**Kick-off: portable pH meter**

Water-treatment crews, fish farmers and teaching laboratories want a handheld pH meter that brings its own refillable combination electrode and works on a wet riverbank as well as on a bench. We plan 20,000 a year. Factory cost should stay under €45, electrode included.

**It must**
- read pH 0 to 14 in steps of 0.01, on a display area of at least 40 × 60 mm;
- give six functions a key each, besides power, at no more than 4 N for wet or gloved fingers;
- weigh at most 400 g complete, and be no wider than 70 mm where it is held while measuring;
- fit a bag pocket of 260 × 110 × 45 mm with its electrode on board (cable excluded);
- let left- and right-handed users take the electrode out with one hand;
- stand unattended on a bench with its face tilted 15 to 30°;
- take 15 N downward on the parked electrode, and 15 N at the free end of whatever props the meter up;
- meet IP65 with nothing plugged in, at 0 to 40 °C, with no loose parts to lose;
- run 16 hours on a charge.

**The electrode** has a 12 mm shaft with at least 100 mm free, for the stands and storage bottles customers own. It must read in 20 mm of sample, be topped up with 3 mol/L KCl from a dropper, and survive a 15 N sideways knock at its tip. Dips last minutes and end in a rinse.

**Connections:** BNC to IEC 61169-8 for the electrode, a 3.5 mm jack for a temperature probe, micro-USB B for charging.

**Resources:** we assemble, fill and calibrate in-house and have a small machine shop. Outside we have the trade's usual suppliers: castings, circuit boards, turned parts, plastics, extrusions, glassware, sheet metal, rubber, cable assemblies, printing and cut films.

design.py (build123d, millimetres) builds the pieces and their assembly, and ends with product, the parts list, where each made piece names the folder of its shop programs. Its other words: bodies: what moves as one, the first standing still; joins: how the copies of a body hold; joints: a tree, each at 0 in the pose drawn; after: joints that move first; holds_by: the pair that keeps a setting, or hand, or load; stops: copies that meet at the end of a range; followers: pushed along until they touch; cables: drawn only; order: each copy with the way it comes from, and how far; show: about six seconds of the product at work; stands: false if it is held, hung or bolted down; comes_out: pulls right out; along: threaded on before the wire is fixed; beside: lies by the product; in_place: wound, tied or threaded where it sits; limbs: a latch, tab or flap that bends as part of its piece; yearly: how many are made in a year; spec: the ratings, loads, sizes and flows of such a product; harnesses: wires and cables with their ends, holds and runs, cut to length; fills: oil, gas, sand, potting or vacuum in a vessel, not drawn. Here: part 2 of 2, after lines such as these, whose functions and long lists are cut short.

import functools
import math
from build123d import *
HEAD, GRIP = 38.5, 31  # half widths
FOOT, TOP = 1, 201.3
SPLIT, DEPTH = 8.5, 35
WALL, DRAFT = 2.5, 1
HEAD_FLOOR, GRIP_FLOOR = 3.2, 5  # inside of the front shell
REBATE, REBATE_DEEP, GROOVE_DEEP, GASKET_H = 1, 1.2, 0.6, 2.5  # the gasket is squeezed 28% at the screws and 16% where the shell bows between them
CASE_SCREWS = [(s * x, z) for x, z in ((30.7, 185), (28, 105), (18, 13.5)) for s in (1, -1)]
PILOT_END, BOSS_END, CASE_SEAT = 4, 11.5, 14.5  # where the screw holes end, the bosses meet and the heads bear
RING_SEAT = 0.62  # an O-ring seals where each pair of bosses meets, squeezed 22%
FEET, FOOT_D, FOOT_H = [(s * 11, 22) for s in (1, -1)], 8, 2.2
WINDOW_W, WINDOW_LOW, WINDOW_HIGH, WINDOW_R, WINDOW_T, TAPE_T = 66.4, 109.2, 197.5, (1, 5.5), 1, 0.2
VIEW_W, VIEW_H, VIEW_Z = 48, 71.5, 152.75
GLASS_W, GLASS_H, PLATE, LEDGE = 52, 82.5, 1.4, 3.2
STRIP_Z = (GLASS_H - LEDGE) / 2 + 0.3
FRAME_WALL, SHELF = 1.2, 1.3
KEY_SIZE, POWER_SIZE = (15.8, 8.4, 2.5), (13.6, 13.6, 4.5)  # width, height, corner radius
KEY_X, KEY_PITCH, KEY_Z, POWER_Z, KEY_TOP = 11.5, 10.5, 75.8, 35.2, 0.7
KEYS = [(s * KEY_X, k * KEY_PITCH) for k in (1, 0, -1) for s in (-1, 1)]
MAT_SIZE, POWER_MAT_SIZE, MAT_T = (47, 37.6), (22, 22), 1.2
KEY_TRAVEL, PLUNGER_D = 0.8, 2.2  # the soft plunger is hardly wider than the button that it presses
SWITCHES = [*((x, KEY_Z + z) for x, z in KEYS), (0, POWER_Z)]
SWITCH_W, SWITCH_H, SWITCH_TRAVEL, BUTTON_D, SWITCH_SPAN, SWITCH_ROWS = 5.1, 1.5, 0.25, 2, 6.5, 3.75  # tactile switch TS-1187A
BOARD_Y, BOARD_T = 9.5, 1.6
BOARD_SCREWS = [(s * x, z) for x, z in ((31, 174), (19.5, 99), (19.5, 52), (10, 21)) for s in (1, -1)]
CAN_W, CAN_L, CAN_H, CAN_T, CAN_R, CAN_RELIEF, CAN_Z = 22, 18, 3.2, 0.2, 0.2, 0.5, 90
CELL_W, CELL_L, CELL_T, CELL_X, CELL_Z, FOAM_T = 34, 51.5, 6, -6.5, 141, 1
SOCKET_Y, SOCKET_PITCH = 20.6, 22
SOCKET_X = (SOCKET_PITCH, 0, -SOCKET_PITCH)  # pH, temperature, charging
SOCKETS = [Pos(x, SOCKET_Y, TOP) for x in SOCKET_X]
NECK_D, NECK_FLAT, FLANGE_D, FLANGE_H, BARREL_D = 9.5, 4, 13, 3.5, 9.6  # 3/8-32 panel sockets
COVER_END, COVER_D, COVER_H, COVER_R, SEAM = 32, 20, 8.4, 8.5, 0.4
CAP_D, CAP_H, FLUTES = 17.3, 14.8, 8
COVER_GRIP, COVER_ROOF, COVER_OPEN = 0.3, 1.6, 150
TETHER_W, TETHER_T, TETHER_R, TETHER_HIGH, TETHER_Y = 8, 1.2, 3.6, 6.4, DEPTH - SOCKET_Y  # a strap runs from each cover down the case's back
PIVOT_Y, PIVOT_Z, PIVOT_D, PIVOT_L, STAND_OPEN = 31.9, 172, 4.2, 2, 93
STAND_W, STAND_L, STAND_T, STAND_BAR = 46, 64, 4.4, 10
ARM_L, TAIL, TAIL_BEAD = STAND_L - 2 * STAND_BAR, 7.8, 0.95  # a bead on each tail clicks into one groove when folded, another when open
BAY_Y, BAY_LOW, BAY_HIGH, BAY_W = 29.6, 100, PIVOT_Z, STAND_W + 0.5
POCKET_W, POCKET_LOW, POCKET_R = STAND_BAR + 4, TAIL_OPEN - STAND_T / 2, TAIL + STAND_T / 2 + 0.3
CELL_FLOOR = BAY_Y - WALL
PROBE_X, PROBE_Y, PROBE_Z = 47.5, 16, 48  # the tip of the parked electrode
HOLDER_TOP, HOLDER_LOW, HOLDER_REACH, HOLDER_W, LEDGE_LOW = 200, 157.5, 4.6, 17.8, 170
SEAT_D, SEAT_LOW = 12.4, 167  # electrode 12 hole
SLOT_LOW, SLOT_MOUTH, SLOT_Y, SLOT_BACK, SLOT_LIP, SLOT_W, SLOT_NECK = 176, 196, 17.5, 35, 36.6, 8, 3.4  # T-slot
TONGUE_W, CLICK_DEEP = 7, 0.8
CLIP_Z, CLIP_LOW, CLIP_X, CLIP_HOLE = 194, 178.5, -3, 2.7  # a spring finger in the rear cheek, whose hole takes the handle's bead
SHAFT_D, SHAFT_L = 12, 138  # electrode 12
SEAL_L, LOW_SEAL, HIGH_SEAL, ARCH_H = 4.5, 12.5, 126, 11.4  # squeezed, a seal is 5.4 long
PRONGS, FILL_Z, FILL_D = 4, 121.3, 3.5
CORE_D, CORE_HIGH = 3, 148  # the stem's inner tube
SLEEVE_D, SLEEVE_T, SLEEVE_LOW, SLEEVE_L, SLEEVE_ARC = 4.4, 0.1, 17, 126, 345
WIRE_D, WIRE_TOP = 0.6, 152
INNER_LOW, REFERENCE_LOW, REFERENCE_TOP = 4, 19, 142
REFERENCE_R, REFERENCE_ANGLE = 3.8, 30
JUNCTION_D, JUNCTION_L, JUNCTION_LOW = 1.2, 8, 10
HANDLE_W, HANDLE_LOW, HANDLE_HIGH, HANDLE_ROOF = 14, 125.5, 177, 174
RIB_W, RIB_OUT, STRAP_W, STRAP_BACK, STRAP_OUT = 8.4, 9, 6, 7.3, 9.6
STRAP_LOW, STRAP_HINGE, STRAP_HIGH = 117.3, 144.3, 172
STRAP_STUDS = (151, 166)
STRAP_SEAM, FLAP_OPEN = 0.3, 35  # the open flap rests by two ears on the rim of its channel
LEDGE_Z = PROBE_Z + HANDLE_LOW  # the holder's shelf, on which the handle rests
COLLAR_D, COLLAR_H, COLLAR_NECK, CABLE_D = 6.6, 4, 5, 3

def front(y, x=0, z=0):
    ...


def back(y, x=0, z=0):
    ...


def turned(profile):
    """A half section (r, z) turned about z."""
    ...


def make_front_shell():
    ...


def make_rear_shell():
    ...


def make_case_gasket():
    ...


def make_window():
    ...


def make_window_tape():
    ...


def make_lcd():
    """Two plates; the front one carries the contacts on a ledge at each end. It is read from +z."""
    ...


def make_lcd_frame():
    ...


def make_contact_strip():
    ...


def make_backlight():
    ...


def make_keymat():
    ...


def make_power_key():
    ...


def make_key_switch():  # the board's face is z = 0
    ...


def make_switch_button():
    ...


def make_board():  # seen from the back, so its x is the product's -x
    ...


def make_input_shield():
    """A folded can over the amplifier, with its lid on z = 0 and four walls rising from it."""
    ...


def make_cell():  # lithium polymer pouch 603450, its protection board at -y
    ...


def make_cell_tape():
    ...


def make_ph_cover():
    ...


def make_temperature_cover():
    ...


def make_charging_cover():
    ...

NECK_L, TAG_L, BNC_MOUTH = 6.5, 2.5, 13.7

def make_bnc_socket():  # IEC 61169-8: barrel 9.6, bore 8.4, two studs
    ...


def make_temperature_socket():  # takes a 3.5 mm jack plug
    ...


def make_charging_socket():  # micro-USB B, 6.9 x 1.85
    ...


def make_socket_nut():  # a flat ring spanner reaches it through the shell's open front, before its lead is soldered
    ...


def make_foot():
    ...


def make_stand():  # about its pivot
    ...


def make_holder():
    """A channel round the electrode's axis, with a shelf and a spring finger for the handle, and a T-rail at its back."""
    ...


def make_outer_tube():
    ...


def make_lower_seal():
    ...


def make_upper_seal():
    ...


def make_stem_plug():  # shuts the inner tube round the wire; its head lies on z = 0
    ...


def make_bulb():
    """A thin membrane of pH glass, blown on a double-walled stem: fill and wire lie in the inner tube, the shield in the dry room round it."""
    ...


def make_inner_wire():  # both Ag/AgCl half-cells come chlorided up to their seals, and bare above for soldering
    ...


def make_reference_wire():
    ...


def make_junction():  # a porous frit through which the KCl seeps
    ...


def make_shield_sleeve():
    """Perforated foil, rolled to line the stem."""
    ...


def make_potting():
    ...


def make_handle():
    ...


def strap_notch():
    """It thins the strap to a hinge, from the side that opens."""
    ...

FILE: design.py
def make_fill_strap():
    # The upper half is buttoned to the handle; the lower half hinges at the seam and plugs the fill hole
    with BuildPart() as strap:
        with BuildSketch(Plane.YZ.offset(STRAP_BACK)):
            with Locations((0, STRAP_LOW)):
                RectangleRounded(STRAP_W, STRAP_HIGH - STRAP_LOW, STRAP_W / 2 - 0.5, align=(Align.CENTER, Align.MIN))
        extrude(amount=STRAP_OUT - STRAP_BACK)
        fillet(strap.faces().sort_by(Axis.X)[-1].edges(), 0.7)
        with BuildSketch(Plane.YZ.offset(STRAP_BACK)) as tab:
            with Locations((0, STRAP_LOW)):
                Rectangle(STRAP_W, HANDLE_LOW - 0.3 - STRAP_LOW, align=(Align.CENTER, Align.MIN))
            fillet(tab.vertices().group_by(Axis.Y)[0], STRAP_W / 2 - 0.5)
        extrude(amount=SHAFT_D / 2 - STRAP_BACK)
        with Locations((STRAP_OUT, 0, STRAP_HINGE)):
            Box(2 * STRAP_SEAM, STRAP_W, 2 * STRAP_SEAM, mode=Mode.SUBTRACT)
        add(strap_notch(), mode=Mode.SUBTRACT)
        with BuildSketch(Plane.YZ.offset(STRAP_BACK)):  # ears: squeezed in the channel when shut, they spring out over its rim
            with Locations((0, STRAP_HINGE - 3.5)):
                RectangleRounded(STRAP_W + 1.1, 2, 0.5)
        extrude(amount=1)
        with Locations(Plane.YZ * Pos(0, FILL_Z)):
            add(turned([(0, 3.6), (FILL_D / 2 - 0.3, 3.6), (FILL_D / 2 + 0.3, 4.2), (FILL_D / 2 + 0.3, SHAFT_D / 2), (0, SHAFT_D / 2)]))
        with Locations([Plane.YZ * Pos(0, z) for z in STRAP_STUDS]):
            add(turned([(0, 3.6), (1.1, 3.6), (1.85, 4.6), (1.5, 4.6), (1.5, STRAP_BACK), (0, STRAP_BACK)]))
    return strap.part


def make_cable_collar():
    roof, bore = HANDLE_ROOF - HANDLE_HIGH, CABLE_D / 2 - 0.15
    with BuildPart() as collar:
        add(turned([(bore, COLLAR_H), (COLLAR_D / 2, COLLAR_H), (COLLAR_D / 2, 0), (COLLAR_NECK / 2 + 0.2, 0), (COLLAR_NECK / 2 + 0.2, roof),
                    (COLLAR_NECK / 2 + 0.7, roof), (COLLAR_NECK / 2 - 0.2, roof - 2), (bore, roof - 2)]))
        fillet(collar.edges().group_by(Axis.Z)[-1].sort_by(SortBy.LENGTH)[-1], 0.6)
    return collar.part


PLUG_D, PLUG_L = 14, 46


def make_bnc_plug():  # IEC 61169-8, with its boot; the mouth is z = 0
    with BuildPart() as plug:
        add(turned([(0, 9), (4.9, 9), (4.9, 0), (PLUG_D / 2 - 1, 0), (PLUG_D / 2 - 1, 8), (PLUG_D / 2, 8), (PLUG_D / 2, 15), (4.5, 15), (4.5, 26), (2.5, PLUG_L), (0, PLUG_L)]))
        add(turned([(0, 1.5), (0.65, 2.5), (0.65, 9), (0, 9)]))
        Box(PLUG_D, 2.2, 9, mode=Mode.SUBTRACT)  # the bayonet's slots, without their ramps
    return plug.part


def make_screw(d, length, head):  # pan head, thread-forming
    with BuildPart() as screw:
        add(turned([(0, -length), (0.1 * d, -length), (d / 2, 0.8 * d - length), (d / 2, 0), (head / 2, 0), (head / 2, 0.48 * d), (head / 3, 0.83 * d), (0, 0.83 * d)]))
        with Locations((0, 0, 0.83 * d)):
            Box(d, 0.5, d, mode=Mode.SUBTRACT)
            Box(0.5, d, d, mode=Mode.SUBTRACT)
    return screw.part


def make_o_ring(bore, cord):
    with BuildPart() as ring:
        Torus((bore + cord) / 2, cord / 2)
    return ring.part


PROBE = Pos(PROBE_X, PROBE_Y, PROBE_Z)
REFERENCE = PROBE * Rot(0, 0, REFERENCE_ANGLE)
TOP_WALL = WALL + (SOCKET_Y - SPLIT) / 90
COIL, COIL_R, COIL_PITCH, COIL_TURNS = Pos(-25, 52, 42) * Rot(0, 0, 30), 22, 3.3, 3.75  # half the cable is coiled behind the grip and tied to its plug
PLUG = COIL * Pos(COIL_R, COIL_TURNS * COIL_PITCH + 1, 16 + PLUG_L) * Rot(180, 0, 0)


if __name__ == "__main__":
    switch, button, strip, nut, foot = make_key_switch(), make_switch_button(), make_contact_strip(), make_socket_nut(), make_foot()
    case_screw, board_screw = make_screw(2.6, 10, 4.9), make_screw(2.2, 6.5, 4.2)
    screw_ring, socket_ring = make_o_ring(3, 0.8), make_o_ring(9.5, 1)
    assembly = Compound(children=[
        Location() * make_rear_shell(),  # Rear shell-1
        Location() * make_front_shell(),  # Front shell-1
        Pos(0, SPLIT + (REBATE_DEEP - GROOVE_DEEP - GASKET_H) / 2, 0) * make_case_gasket(),  # Case gasket-1
        *[back(CASE_SEAT, x, z) * case_screw for x, z in CASE_SCREWS],  # Case screw
        *[back(BOSS_END + RING_SEAT / 2, x, z) * screw_ring for x, z in CASE_SCREWS],  # Screw O-ring
        *[front(DEPTH, x, z) * foot for x, z in FEET],  # Rubber foot
        front(WINDOW_T + TAPE_T) * make_window_tape(),  # Window tape-1
        front(WINDOW_T) * make_window(),  # Window-1
        front(HEAD_FLOOR, 0, VIEW_Z) * make_lcd(),  # LCD-1
        front(HEAD_FLOOR, 0, VIEW_Z) * make_lcd_frame(),  # LCD frame-1
        *[front((HEAD_FLOOR + PLATE + BOARD_Y) / 2, 0, VIEW_Z + s * STRIP_Z) * strip for s in (1, -1)],  # Contact strip
        front(HEAD_FLOOR + 2 * PLATE + SHELF, 0, VIEW_Z) * make_backlight(),  # Backlight-1
        front(BOARD_Y, 0, KEY_Z) * make_keymat(),  # Keymat-1
        front(BOARD_Y, 0, POWER_Z) * make_power_key(),  # Power key-1
        *[front(BOARD_Y, x, z) * switch for x, z in SWITCHES],  # Key switch
        *[front(BOARD_Y, x, z) * button for x, z in SWITCHES],  # Switch button
        back(BOARD_Y) * make_board(),  # Main board-1
        *[back(BOARD_Y + BOARD_T, x, z) * board_screw for x, z in BOARD_SCREWS],  # Board screw
        front(BOARD_Y + BOARD_T + CAN_H, 0, CAN_Z) * make_input_shield(),  # Input shield-1
        front(CELL_FLOOR, CELL_X, CELL_Z + 2) * make_cell_tape(),  # Cell tape-1
        front(CELL_FLOOR - FOAM_T, CELL_X, CELL_Z) * make_cell(),  # Cell-1
        SOCKETS[0] * make_bnc_socket(),  # BNC socket-1
        SOCKETS[1] * make_temperature_socket(),  # Temperature socket-1
        SOCKETS[2] * make_charging_socket(),  # Charging socket-1
        *[place * Pos(0, 0, 0.4) * socket_ring for place in SOCKETS],  # Socket O-ring
        *[place * Pos(0, 0, -TOP_WALL - 0.04) * nut for place in SOCKETS],  # Socket nut
        SOCKETS[0] * make_ph_cover(),  # pH cover-1
        SOCKETS[1] * make_temperature_cover(),  # Temperature cover-1
        SOCKETS[2] * make_charging_cover(),  # Charging cover-1
        Pos(0, PIVOT_Y, PIVOT_Z) * make_stand(),  # Stand-1
        Pos(PROBE_X, PROBE_Y, 0) * make_holder(),  # Holder-1
        PROBE * make_outer_tube(),  # Outer tube-1
        PROBE * make_bulb(),  # Sensing bulb-1
        PROBE * Pos(0, 0, SLEEVE_LOW) * Rot(0, 0, 135) * make_shield_sleeve(),  # Shield sleeve-1
        PROBE * Pos(0, 0, CORE_HIGH) * make_stem_plug(),  # Stem plug-1
        PROBE * Pos(0, 0, INNER_LOW) * make_inner_wire(),  # Inner wire-1
        REFERENCE * Pos(REFERENCE_R, 0, REFERENCE_LOW) * make_reference_wire(),  # Reference wire-1
        PROBE * Rot(0, 0, 120) * Pos(0, 0, LOW_SEAL) * make_lower_seal(),  # Lower seal-1
        PROBE * Rot(0, 0, 120) * Pos(REFERENCE_R, 0, JUNCTION_LOW) * make_junction(),  # Junction-1
        REFERENCE * Pos(0, 0, HIGH_SEAL) * make_upper_seal(),  # Upper seal-1
        REFERENCE * make_potting(),  # Potting-1
        PROBE * make_handle(),  # Handle-1
        PROBE * make_fill_strap(),  # Fill strap-1
        PROBE * Pos(0, 0, HANDLE_HIGH) * make_cable_collar(),  # Cable collar-1
        PLUG * make_bnc_plug(),  # BNC plug-1
    ])

WHITE, ORANGE = "#e6e6ec plastic", "#ff7a22 plastic"


def made(name, material, finish, **more):
    return {name: {"folder": name.lower().replace(" ", "_"), "material": material, "finish": finish, **more}}


def bought(name, what, material, finish, grams, **more):
    return {name: {"bought": what, "material": material, "finish": finish, "grams": grams, **more}}


def copies(name, count):
    return [f"{name}-{k}" for k in range(1, count + 1)]


def put(what, way=None, travel=None):
    return {"put": [what] if isinstance(what, str) else what, **({"from": way, "travel": travel} if way else {})}


def key_limb(name, mat, level, size, x, z):
    w, h = size[0] / 2 + 0.05, size[1] / 2 + 0.05
    return {"name": name, "of": mat, "box": [[x - w, z - h, SWITCH_H], [x + w, z + h, BOARD_Y]],
            "at": [x, BOARD_Y - MAT_T, level + z + KEY_ARM], "axis": X, "range": [0, KEY_SWING]}


def cover_limb(name, copy, socket, place):
    root = TETHER_Y - 0.2
    return {"name": name, "of": copy, "box": [[-SOCKET_PITCH / 2, -COVER_D, -1], [SOCKET_PITCH / 2, root, COVER_H + CAP_H + 1]],
            "at": (place * Pos(0, root, TETHER_HIGH - TETHER_R / 2)).position, "axis": [-1, 0, 0], "range": [0, COVER_OPEN], "holds_by": [copy, socket]}


def act(name, joint, start, end, grip, at, hold, by, curve):
    return {"act": name, "joint": joint, "from": start, "to": end, "grip": grip, "at": at, "hold": hold, "by": by, "curve": curve, "source": "worked"}


def on_probe(x, z):
    return (PROBE * Pos(x, 0, z)).position


def tags(socket, place):
    return {"on": socket, "by": "solder", "at": (place * Pos(0, 0, -NECK_L - TAG_L)).position, "out": DOWNWARD, "row": X, "pitch": 3}


def glued(x, y=PIVOT_Y - POCKET_R - 3, z=PIVOT_Z + 2):
    """A dab of glue on the rear shell takes a lead's pull off its solder joints."""
    return {"dab": {"by": "glue", "on": "Rear shell-1", "at": [x, y, z], "along": DOWNWARD}}


CABLE_WAY = [on_probe(0, HANDLE_HIGH + 70), (35, 42, 340), (22, 66, 290), (18, 66, 170)]
TIE = (PLUG * Pos(0, (PLUG_D + CABLE_D) / 2, 11.5)).position
COIL_WAY = [*((COIL * Pos(0, y, 2 * COIL_R) * Rot(0, angle, 0) * Pos(COIL_R, 0)).position for y, angle in ((3, 30), (1, 60))),
            *((COIL * Pos(0, k * COIL_PITCH / 12) * Rot(0, -30 * k, 0) * Pos(0, 0, COIL_R)).position for k in range(int(12 * COIL_TURNS) + 1))]
X, Z, DOWNWARD, FRONT, BACK = [1, 0, 0], [0, 0, 1], [0, 0, -1], [0, -1, 0], [0, 1, 0]
KEY_NAMES, KEY_SWING = [*(f"key {k}" for k in range(1, 7)), "power key"], 1
COVERS = [("pH flap", "pH cover-1", "BNC socket-1"), ("temperature flap", "Temperature cover-1", "Temperature socket-1"), ("charging flap", "Charging cover-1", "Charging socket-1")]
KEY_ARM = KEY_TRAVEL / math.radians(KEY_SWING)
LIFT = HOLDER_TOP - PROBE_Z + 3
ELECTRODE = [f"{name}-1" for name in ("Outer tube", "Sensing bulb", "Shield sleeve", "Stem plug", "Inner wire", "Reference wire", "Lower seal", "Junction",
                                      "Upper seal", "Potting", "Handle", "Fill strap", "Cable collar")]
SWITCH = "tactile switch 5.1 x 5.1 x 1.5, surface mount, 1 N"
NECK_THREAD = [{"male": True, "d": NECK_D, "pitch": 0.794, "from": [0, 0, 0], "to": [0, 0, -NECK_L]}]
NUT_THREAD = [{"male": False, "d": NECK_D, "pitch": 0.794, "from": [0, 0, 0], "to": [0, 0, -2.4]}]

product = {
    "name": "Portable pH meter",
    "yearly": 20000,
    "pieces": {
        **made("Rear shell", "ABS", "#2f4a8c plastic"),
        **made("Front shell", "ABS", WHITE),
        **made("Case gasket", "silicone", "grey rubber"),
        **made("Window tape", "polyester film", "#ffffff plastic"),
        **made("Window", "PC", "clear"),
        **made("LCD frame", "ABS", "white plastic"),
        **made("Keymat", "silicone", "#3f7fe0 plastic"),
        **made("Power key", "silicone", ORANGE),
        **made("Main board", "FR4", "green"),
        **made("Input shield", "nickel silver", "nickel"),
        **made("Cell tape", "foam", "black foam"),
        **made("pH cover", "silicone", ORANGE),
        **made("Temperature cover", "silicone", ORANGE),
        **made("Charging cover", "silicone", ORANGE),
        **made("Stand", "ABS", "#2f4a8c plastic"),
        **made("Holder", "ABS", WHITE),
        **made("Outer tube", "PC", "clear"),
        **made("Shield sleeve", "nickel silver", "nickel"),
        **made("Stem plug", "silicone", "white rubber"),
        **made("Lower seal", "silicone", ORANGE),
        **made("Upper seal", "silicone", "white rubber"),
        **made("Potting", "cast epoxy", "black plastic"),
        **made("Handle", "ABS", WHITE),
        **made("Fill strap", "silicone", ORANGE),
        **made("Cable collar", "silicone", ORANGE),
        "Case screw": {"bought": "TAPPING 2.6x10", "material": "stainless steel 304", "finish": "stainless steel"},
        "Board screw": {"bought": "TAPPING 2.2x6.5", "material": "steel", "finish": "zinc"},
        "Screw O-ring": {"bought": "ORING 3x0.8", "material": "rubber NBR"},
        "Rubber foot": {"bought": "FOOT 8x2.2", "material": "rubber", "finish": "black rubber"},
        "Socket O-ring": {"bought": "ORING 9.5x1", "material": "rubber NBR"},
        **bought("LCD", "segment LCD glass 3.5 inch, 4 x 32 segments, 3.3 V", "soda-lime glass", "#c9ccc9 plastic", 29),
        **bought("Contact strip", "elastomeric LCD connector 50 x 2 x 5.8, sponge-sided", "conductive silicone rubber", "grey rubber", 0.7),
        **bought("Backlight", "LED backlight panel 52 x 74, white, 3 V 0.06 W", "acrylic", "white plastic", 11),
        **bought("Key switch", SWITCH, "PA6", "black plastic", 0.06),
        **bought("Switch button", SWITCH, "brass", "brass", 0.02),
        **bought("Cell", "lithium polymer pouch cell 603450, 3.7 V, 1200 mAh, with protection board and 10k thermistor, leads", "foil pouch, lithium polymer", "silver foil", 22),
        **bought("BNC socket", "sealed BNC bulkhead socket, PTFE insulated, 3/8-32", "brass", "nickel", 9, threads=NECK_THREAD),
        **bought("Temperature socket", "sealed 3.5 mm panel jack socket, 3/8-32", "brass", "nickel", 7, threads=NECK_THREAD),
        **bought("Charging socket", "sealed micro-USB panel socket 5 V 1 A, 3/8-32", "brass", "nickel", 5, threads=NECK_THREAD),
        **bought("Socket nut", "thin panel nut 3/8-32, hexagon 11, 2.4 thick", "brass", "nickel", 0.7, threads=NUT_THREAD),
        **bought("Sensing bulb", "pH sensing glass bulb 7.5 mm, blown on a 5.5 x 0.5 stem with a ring-sealed 3 x 0.5 inner tube, unfilled", "lithium silicate glass", "clear", 4),
        **bought("Inner wire", "Ag/AgCl half-cell wire 0.6 x 148, electrolytically chlorided over its lower 140 mm", "fine silver", "silver", 0.44),
        **bought("Reference wire", "Ag/AgCl half-cell wire 0.6 x 123, electrolytically chlorided over its lower 106 mm", "fine silver", "silver", 0.37),
        **bought("Junction", "porous ceramic frit for reference electrodes, 1.2 x 8, 30% open pores of 1 micron, under 5 kohm in 3 mol/L KCl", "porous ceramic Al2O3", "white ceramic", 0.025),
        **bought("BNC plug", "BNC crimp plug for 3 mm coax, with boot", "brass", "nickel", 12),
    },
    "stands": False,  # it is held, or lies on its back or its stand
    "beside": ["BNC plug-1"],  # it hangs on the electrode's cable and, in use, sits on the BNC socket
    "bodies": {"case": ["Rear shell-1"], "stand": ["Stand-1"], "holder": ["Holder-1"], "electrode": ELECTRODE,
               **{f"switch {k}": [f"Switch button-{k}"] for k in range(1, 8)}},
    "joins": [
        ["Window tape-1", "Front shell-1", "glue"], ["Window-1", "Window tape-1", "glue"], *[[foot, "Rear shell-1", "glue"] for foot in copies("Rubber foot", 2)],
        *[[switch, "Main board-1", "solder"] for switch in copies("Key switch", 7)], *[[copy, "Rear shell-1", "snap"] for _, copy, _ in COVERS],
        ["Input shield-1", "Main board-1", "solder"], ["Backlight-1", "Main board-1", "solder"],
        ["Stand-1", "Rear shell-1", "snap"], ["Cell tape-1", "Rear shell-1", "glue"], ["Cell-1", "Cell tape-1", "glue"],
        ["Stem plug-1", "Sensing bulb-1", "press"], ["Inner wire-1", "Stem plug-1", "press"],
        ["Shield sleeve-1", "Sensing bulb-1", "glue"],  # epoxy at the stem's mouth, which also shuts the dry room
        *[[seal, tube, "press"] for seal in ("Lower seal-1", "Upper seal-1") for tube in ("Outer tube-1", "Sensing bulb-1")],
        ["Junction-1", "Lower seal-1", "press"], ["Reference wire-1", "Upper seal-1", "press"],
        *[["Potting-1", other, "glue"] for other in ("Outer tube-1", "Sensing bulb-1", "Reference wire-1")],
        ["Handle-1", "Outer tube-1", "glue"], ["Fill strap-1", "Handle-1", "snap"], ["Cable collar-1", "Handle-1", "snap"],
    ],
    "joints": [
        *[{"name": f"switch {k}", "type": "slide", "on": "case", "moves": f"switch {k}", "at": [x, BOARD_Y - SWITCH_H, z], "axis": BACK, "range": [0, SWITCH_TRAVEL]}
          for k, (x, z) in enumerate(SWITCHES, 1)],
        {"name": "stand", "type": "hinge", "on": "case", "moves": "stand", "at": [0, PIVOT_Y, PIVOT_Z], "axis": X, "range": [0, STAND_OPEN], "holds_by": ["left arm", "Rear shell-1"]},
        {"name": "holder", "type": "slide", "on": "case", "moves": "holder", "at": [SLOT_LIP, SLOT_Y, SLOT_LOW], "axis": Z, "range": [0, TOP - SLOT_LOW + 1],
         "comes_out": True, "holds_by": ["Holder-1", "Rear shell-1"]},
        {"name": "electrode", "type": "slide", "on": "holder", "moves": "electrode", "at": [PROBE_X, PROBE_Y, LEDGE_Z], "axis": Z, "range": [0, LIFT], "comes_out": True,
         "holds_by": ["Handle-1", "Holder-1"]},
    ],
    "limbs": [
        *[key_limb(f"key {k}", "Keymat-1", KEY_Z, KEY_SIZE, x, z) for k, (x, z) in enumerate(KEYS, 1)],
        key_limb("power key", "Power key-1", POWER_Z, POWER_SIZE, 0, 0),
        *[cover_limb(*names, place) for names, place in zip(COVERS, SOCKETS)],
        *[{"name": f"{side} arm", "of": "Stand-1", "box": [[s * STAND_W / 2 - STAND_BAR - 3, -STAND_T, 1 - ARM_L], [s * STAND_W / 2 + STAND_BAR + 3, STAND_T, POCKET_R]],
           "at": [s * (STAND_W - STAND_BAR) / 2, PIVOT_Y, PIVOT_Z + 1 - ARM_L], "axis": [0, -s, 0], "range": [0, 2.35]} for side, s in (("left", -1), ("right", 1))],
        {"name": "tongue", "of": "Holder-1", "box": [[-11, SLOT_Y - PROBE_Y - TONGUE_W / 2 - 0.4, HOLDER_LOW], [-5, SLOT_Y - PROBE_Y + TONGUE_W / 2 + 0.4, LEDGE_LOW - 0.2]],
         "at": [HEAD + 1.2, SLOT_Y, LEDGE_LOW - 0.2], "axis": FRONT, "range": [0, 5]},
        {"name": "finger", "of": "Holder-1", "box": [[CLIP_X - 0.5, SEAT_D / 2, CLIP_LOW + 0.2], [HOLDER_REACH + 2, HOLDER_W, HOLDER_TOP + 1]],
         "at": [PROBE_X, PROBE_Y + (HOLDER_W + HANDLE_W) / 4, CLIP_LOW + 0.2], "axis": [-1, 0, 0], "range": [0, 3.3]},
        {"name": "fill plug", "of": "Fill strap-1", "box": [[3, -4, STRAP_LOW - 1], [STRAP_OUT + 1, 4, STRAP_HINGE]], "at": on_probe(STRAP_OUT - STRAP_SEAM, STRAP_HINGE),
         "axis": FRONT, "range": [0, 90], "holds_by": ["Fill strap-1", "Handle-1"]},
    ],
    "followers": [*[{"joint": limb, "between": [limb, other], "toward": -1}
                    for limb, other in (("left arm", "Rear shell-1"), ("right arm", "Rear shell-1"), ("tongue", "Rear shell-1"), ("finger", "Handle-1"))],
                  *[{"joint": f"switch {k}", "between": [f"Switch button-{k}", key], "toward": -1} for k, key in enumerate(KEY_NAMES, 1)]],
    "stops": [
        {"joint": "stand", "at": 0, "between": ["Stand-1", "Rear shell-1"]}, {"joint": "stand", "at": STAND_OPEN, "between": ["left arm", "Rear shell-1"]},
        {"joint": "holder", "at": 0, "between": ["Holder-1", "Rear shell-1"]}, {"joint": "electrode", "at": 0, "between": ["Handle-1", "Holder-1"]},
        *[{"joint": key, "at": KEY_SWING, "between": [key, f"Key switch-{k}"]} for k, key in enumerate(KEY_NAMES, 1)],
    ],
    "harnesses": [
        {"name": "pH lead", "after": "Socket nut-3", "ends": {"socket": tags("BNC socket-1", SOCKETS[0]), "board": {"board": "Main board-1", "ref": "J1"}},
         "holds": glued(SOCKET_X[0]), "runs": [["socket", 17.7, "dab", 125, [21, 18.5, 155], [6, 18.5, 143], [-8, 17.5, 156], [3, 15.5, 168], [15, 15.5, 154], "board"]],
         "cables": [{"kind": "RG178 coax", "d": 1.8, "from": "socket", "to": "board", "amps": 0}]},  # its core carries the glass electrode's signal, its screen the reference
        {"name": "Temperature lead", "after": "Socket nut-3", "ends": {"socket": tags("Temperature socket-1", SOCKETS[1]), "board": {"board": "Main board-1", "ref": "J2"}},
         "holds": glued(-11), "runs": [{"via": ["socket", 23, "dab", 88, [-16, 15, 160], [-15, 13, 128], [-6, 13, 140], "board"], "cover": "twisted"}],
         "wires": [["NTC", "socket.1", "board.1", "AWG28 yellow", 0.001], ["GND", "socket.2", "board.2", "AWG28 black", 0.001]]},
        {"name": "Charging lead", "after": "Cell-1", "ends": {"socket": tags("Charging socket-1", SOCKETS[2]), "board": {"board": "Main board-1", "ref": "J3"}},
         "holds": glued(SOCKET_X[2]), "runs": [{"via": ["socket", 19, "dab", 72, [-30, 24, 160], [-31, 15, 150], [-20, 16, 143], "board"], "cover": "twisted"}],
         "wires": [["VBUS", "socket.1", "board.1", "AWG26 red", 0.35], ["GND", "socket.2", "board.2", "AWG26 black", 0.35]]},
        {"name": "Cell lead", "after": "Cell-1",
         "ends": {"cell": {"on": "Cell-1", "by": "lead", "at": [CELL_X, CELL_FLOOR - FOAM_T - CELL_T / 2, CELL_Z - CELL_L / 2], "out": DOWNWARD, "row": X, "pitch": 1.5},
                  "board": {"board": "Main board-1", "ref": "J4"}},
         "holds": glued(CELL_X, CELL_FLOOR - 1.2, BAY_LOW + 1), "runs": [["cell", 15, "dab", 80, [9, 26, 85], [8, 18, 72], [-10, 20, 68], "board"]],
         "wires": [["VBAT", "cell.1", "board.1", "AWG26 red", 0.3], ["THERM", "cell.2", "board.2", "AWG26 white", 0.001], ["GND", "cell.3", "board.3", "AWG26 black", 0.3]]},
        {"name": "Electrode cable", "after": "Potting-1",
         "ends": {"glass": {"on": "Inner wire-1", "by": "solder", "at": on_probe(0, WIRE_TOP), "out": Z},
                  "reference": {"on": "Reference wire-1", "by": "solder", "at": (REFERENCE * Pos(REFERENCE_R, 0, REFERENCE_TOP)).position, "out": Z},
                  "shield": {"on": "Shield sleeve-1", "by": "solder", "at": on_probe(-SLEEVE_D / 2, SLEEVE_LOW + SLEEVE_L), "out": Z},
                  "jacket": {"by": "strip", "at": on_probe(0, HANDLE_ROOF - 12), "along": Z, "body": "electrode"},
                  # The plug is crimped on, and its boot moulded over it
                  "plug": {"on": "BNC plug-1", "by": "mould", "at": (PLUG * Pos(0, 0, PLUG_L)).position, "out": Plane(PLUG).z_dir, "fitted_in_place": True}},
         "holds": {"collar": {"by": "Cable collar-1", "at": on_probe(0, HANDLE_HIGH), "along": Z, "after": "Cable collar-1"},
                   "coil": {"tie": "BNC plug-1", "at": TIE, "along": DOWNWARD}},
         "runs": [["glass", 11, "jacket"], ["reference", 21, "jacket"], ["shield", 20, "jacket"], ["jacket", 15, "collar", 440, *CABLE_WAY, "coil"],
                  {"via": ["coil", 558, *COIL_WAY, "plug"], "dressed": True}],
         "wires": [["GLASS", "glass.1", "jacket.1", "AWG30 PTFE white", 0], ["REFERENCE", "reference.1", "jacket.2", "AWG30 PTFE black", 0], ["REFERENCE", "shield.1", "jacket.2", "AWG30 PTFE black", 0]],
         "cables": [{"kind": "low-noise coax, white", "d": CABLE_D, "from": "jacket", "to": "plug", "cores": [["GLASS", "1", "1", "white", 0], ["REFERENCE", "2", "2", "black", 0]]}]},
    ],
    "fills": [{"in": "Outer tube-1", "of": "KCl solution in water, 3 mol/L, saturated with AgCl", "litres": 0.0035},
              {"in": "Sensing bulb-1", "of": "pH 7 buffer in water, with 3 mol/L KCl, saturated with AgCl", "litres": 0.0003},
              {"in": "Handle-1", "of": "epoxy potting", "litres": 0.0022}],  # poured before the collar goes in: it buries the solder joints and 8 mm of the cable's jacket
    "spec": {
        "size": [96, None, 230], "grams": 320, "volts": 3.7, "watts": 0.15, "run_hours": 20, "ip": 65,
        "mates": [["Outer tube-1", "electrode 12"], ["Holder-1", "electrode 12 hole"]],
        "wetted": ["Sensing bulb-1", "Junction-1", "Lower seal-1", "Outer tube-1"],
        "meets": ["water"], "range_c": [0, 60],  # buffers and samples of pH 0 to 14, at the electrode only; the meter takes 0 to 40 C
        "loads": [{"joint": "stand", "newtons": 15}, {"on": "Holder-1", "newtons": 15, "way": DOWNWARD}, {"on": "BNC socket-1", "newtons": 20, "way": DOWNWARD}],
        "acts": [
            act("fold the charging cover back", "charging flap", 0, COVER_OPEN, "Charging cover-1", [SOCKET_X[2], SOCKET_Y - COVER_D / 2, TOP + COVER_H / 2], "Rear shell-1",
                [["Charging cover-1", "Charging socket-1"]], [[0, 0], [3, 6], [8, 3], [20, 0.3], [COVER_OPEN, 0.2]]),
            act("fit the holder", "holder", 25, 0, "Holder-1", [PROBE_X - 2, PROBE_Y, 185], "Rear shell-1",
                [["Holder-1", "Rear shell-1"]], [[25, 0], [17.5, 0], [16.7, 9], [16.3, 4], [1.3, 4], [0.9, -1], [0, 0]]),
            act("unfold the stand", "stand", 0, STAND_OPEN, "Stand-1", [0, PIVOT_Y, PIVOT_Z - STAND_L + 1], "Rear shell-1",
                [["Stand-1", "Rear shell-1"]], [[0, 0], [4.5, 3.6], [6, 0.9], [86, 0.9], [88, -1.4], [STAND_OPEN, 0]]),
            act("fold the pH socket's cover back", "pH flap", 0, COVER_OPEN, "pH cover-1", [SOCKET_X[0], SOCKET_Y, TOP + COVER_H + 9], "Rear shell-1",
                [["pH cover-1", "BNC socket-1"]], [[0, 0], [4, 7], [14, 3], [35, 0.3], [COVER_OPEN, 0.2]]),
            {"act": "push the electrode's plug on and lock it", "mate": "BNC plug", "from": 0, "to": 8, "at": (SOCKETS[0] * Pos(0, 0, BNC_MOUTH)).position, "hold": "Rear shell-1",
             "by": ["the bought plug's contact and bayonet spring"], "curve": [[0, 0], [4, 6], [7, 15], [8, 12]], "source": "usual for BNC: 10 to 20 N, then a quarter turn"},
            act("pull the electrode from its clip", "electrode", 0, LIFT, "Handle-1", on_probe(0, 165), "Holder-1",
                [["Handle-1", "Holder-1"]], [[0, 0.25], [0.9, 4.5], [2, 1.7], [5, 1.7], [7, 0.25], [LIFT, 0.25]]),
            act("open the fill hole", "fill plug", 0, FLAP_OPEN, "Fill strap-1", on_probe(STRAP_BACK + 1, STRAP_LOW + 2), "Handle-1",
                [["Fill strap-1", "Outer tube-1"], ["Fill strap-1", "Handle-1"]], [[0, 0], [1, 3], [6, 0.4], [30, 0.4], [FLAP_OPEN, 0.1]]),
            *[act(f"key press: {what}", key, 0, KEY_SWING, mat, [x, KEY_TOP, z], "Rear shell-1",
                  [mat, switch], [[0, 0], [0.5, 2.6], [0.7, 2.2], [0.87, 2.9], [0.97, 2], [1, 2.9]])
              for what, key, mat, switch, x, z in (("power", "power key", "Power key-1", "Key switch-7", 0, POWER_Z), ("calibrate, measure, store", "key 4", "Keymat-1", "Key switch-4", KEY_X, KEY_Z))],
            act("close the fill hole", "fill plug", FLAP_OPEN, 0, "Fill strap-1", on_probe(STRAP_OUT, FILL_Z), "Handle-1",
                [["Fill strap-1", "Outer tube-1"], ["Fill strap-1", "Handle-1"]], [[FLAP_OPEN, 0], [30, 0.4], [6, 0.2], [1, 3], [0, 4]]),
            act("park the electrode", "electrode", LIFT, 0, "Handle-1", on_probe(0, 165), "Rear shell-1",
                [["Handle-1", "Holder-1"]], [[LIFT, -0.25], [6.7, -0.25], [5.7, 1.8], [5.2, 0.7], [1.5, 1.2], [0.7, -0.7], [0, -0.25]]),
            act("press the pH socket's cover shut", "pH flap", COVER_OPEN, 0, "pH cover-1", [SOCKET_X[0], SOCKET_Y, TOP + COVER_H + CAP_H], "Rear shell-1",
                [["pH cover-1", "BNC socket-1"]], [[COVER_OPEN, -0.2], [35, 0], [14, 3], [4, 6], [0, 6]]),
        ],
    },
    "order": [
        put("Rear shell-1"),
        put(copies("Socket O-ring", 3), Z, 5), put([socket for _, _, socket in COVERS], Z, 15), {"put": copies("Socket nut", 3), "path": [[0, 0, -6.8], [0, -25, 0]]},
        put([copy for _, copy, _ in COVERS], Z, 16),  # each strap's stud is pulled through from inside
        put("Cell tape-1", FRONT, 30), put("Cell-1", FRONT, 30),
        {"group": "board", "steps": [put("Main board-1"), *[put([f"Key switch-{k}", f"Switch button-{k}"], FRONT, 5) for k in range(1, 8)],
                                     put("Input shield-1", BACK, 10), put("Backlight-1", FRONT, 10)]},
        {"group": "front", "steps": [
            put("Front shell-1"), put("Window tape-1", FRONT, 5), put("Window-1", FRONT, 5),
            put("Keymat-1", BACK, 15), put("Power key-1", BACK, 15), put("LCD-1", BACK, 15), put("LCD frame-1", BACK, 15),
            put(copies("Contact strip", 2), BACK, 15), put("@board", BACK, 15), put(copies("Board screw", 8), BACK, 10), put("Case gasket-1", BACK, 10)]},
        put(copies("Screw O-ring", 6), FRONT, 5), put("@front", FRONT, 45), put(copies("Case screw", 6), BACK, 32), put(copies("Rubber foot", 2), BACK, 5),
        put("Stand-1", BACK, 8), put("Holder-1", Z, 45),
        # Each seal is pushed on over its wire's short, bare end; the long, chlorided end then hangs free as it goes in
        {"group": "inner", "steps": [put("Inner wire-1"), put("Stem plug-1", Z, 10)]},
        {"group": "reference", "steps": [put("Reference wire-1"), put("Upper seal-1", Z, 20)]},
        {"group": "junction", "steps": [put("Lower seal-1"), put("Junction-1", Z, 10)]},
        {"group": "electrode", "steps": [
            put("Sensing bulb-1"), put("Shield sleeve-1", Z, 135), put("@inner", Z, 150), put("@junction", Z, 145), put("Outer tube-1", Z, 155),
            put("@reference", Z, 135), {"put": ["Potting-1"], "in_place": "poured"},
            # Handle and collar are threaded on the cable before it is soldered, and slide down it
            put("Handle-1", Z, 25), put("Fill strap-1", X, 10), put("Cable collar-1", Z, 10)]},
        put("@electrode", Z, LIFT), put("BNC plug-1", BACK, 20),
    ],
    "show": [
        {"move": {"stand": STAND_OPEN}, "seconds": 0.8}, {"move": {"pH flap": COVER_OPEN, "temperature flap": COVER_OPEN}, "seconds": 0.8}, {"move": {"electrode": LIFT}, "seconds": 1.4}, {"move": {"fill plug": FLAP_OPEN}, "seconds": 0.5},
        {"move": {"power key": KEY_SWING}, "seconds": 0.3}, {"move": {"power key": 0}, "seconds": 0.3}, {"light": True, "seconds": 0.8},
        {"move": {"key 4": KEY_SWING}, "seconds": 0.3}, {"move": {"key 4": 0, "fill plug": 0}, "seconds": 0.4}, {"move": {"electrode": 0}, "seconds": 1.2},
    ],
}
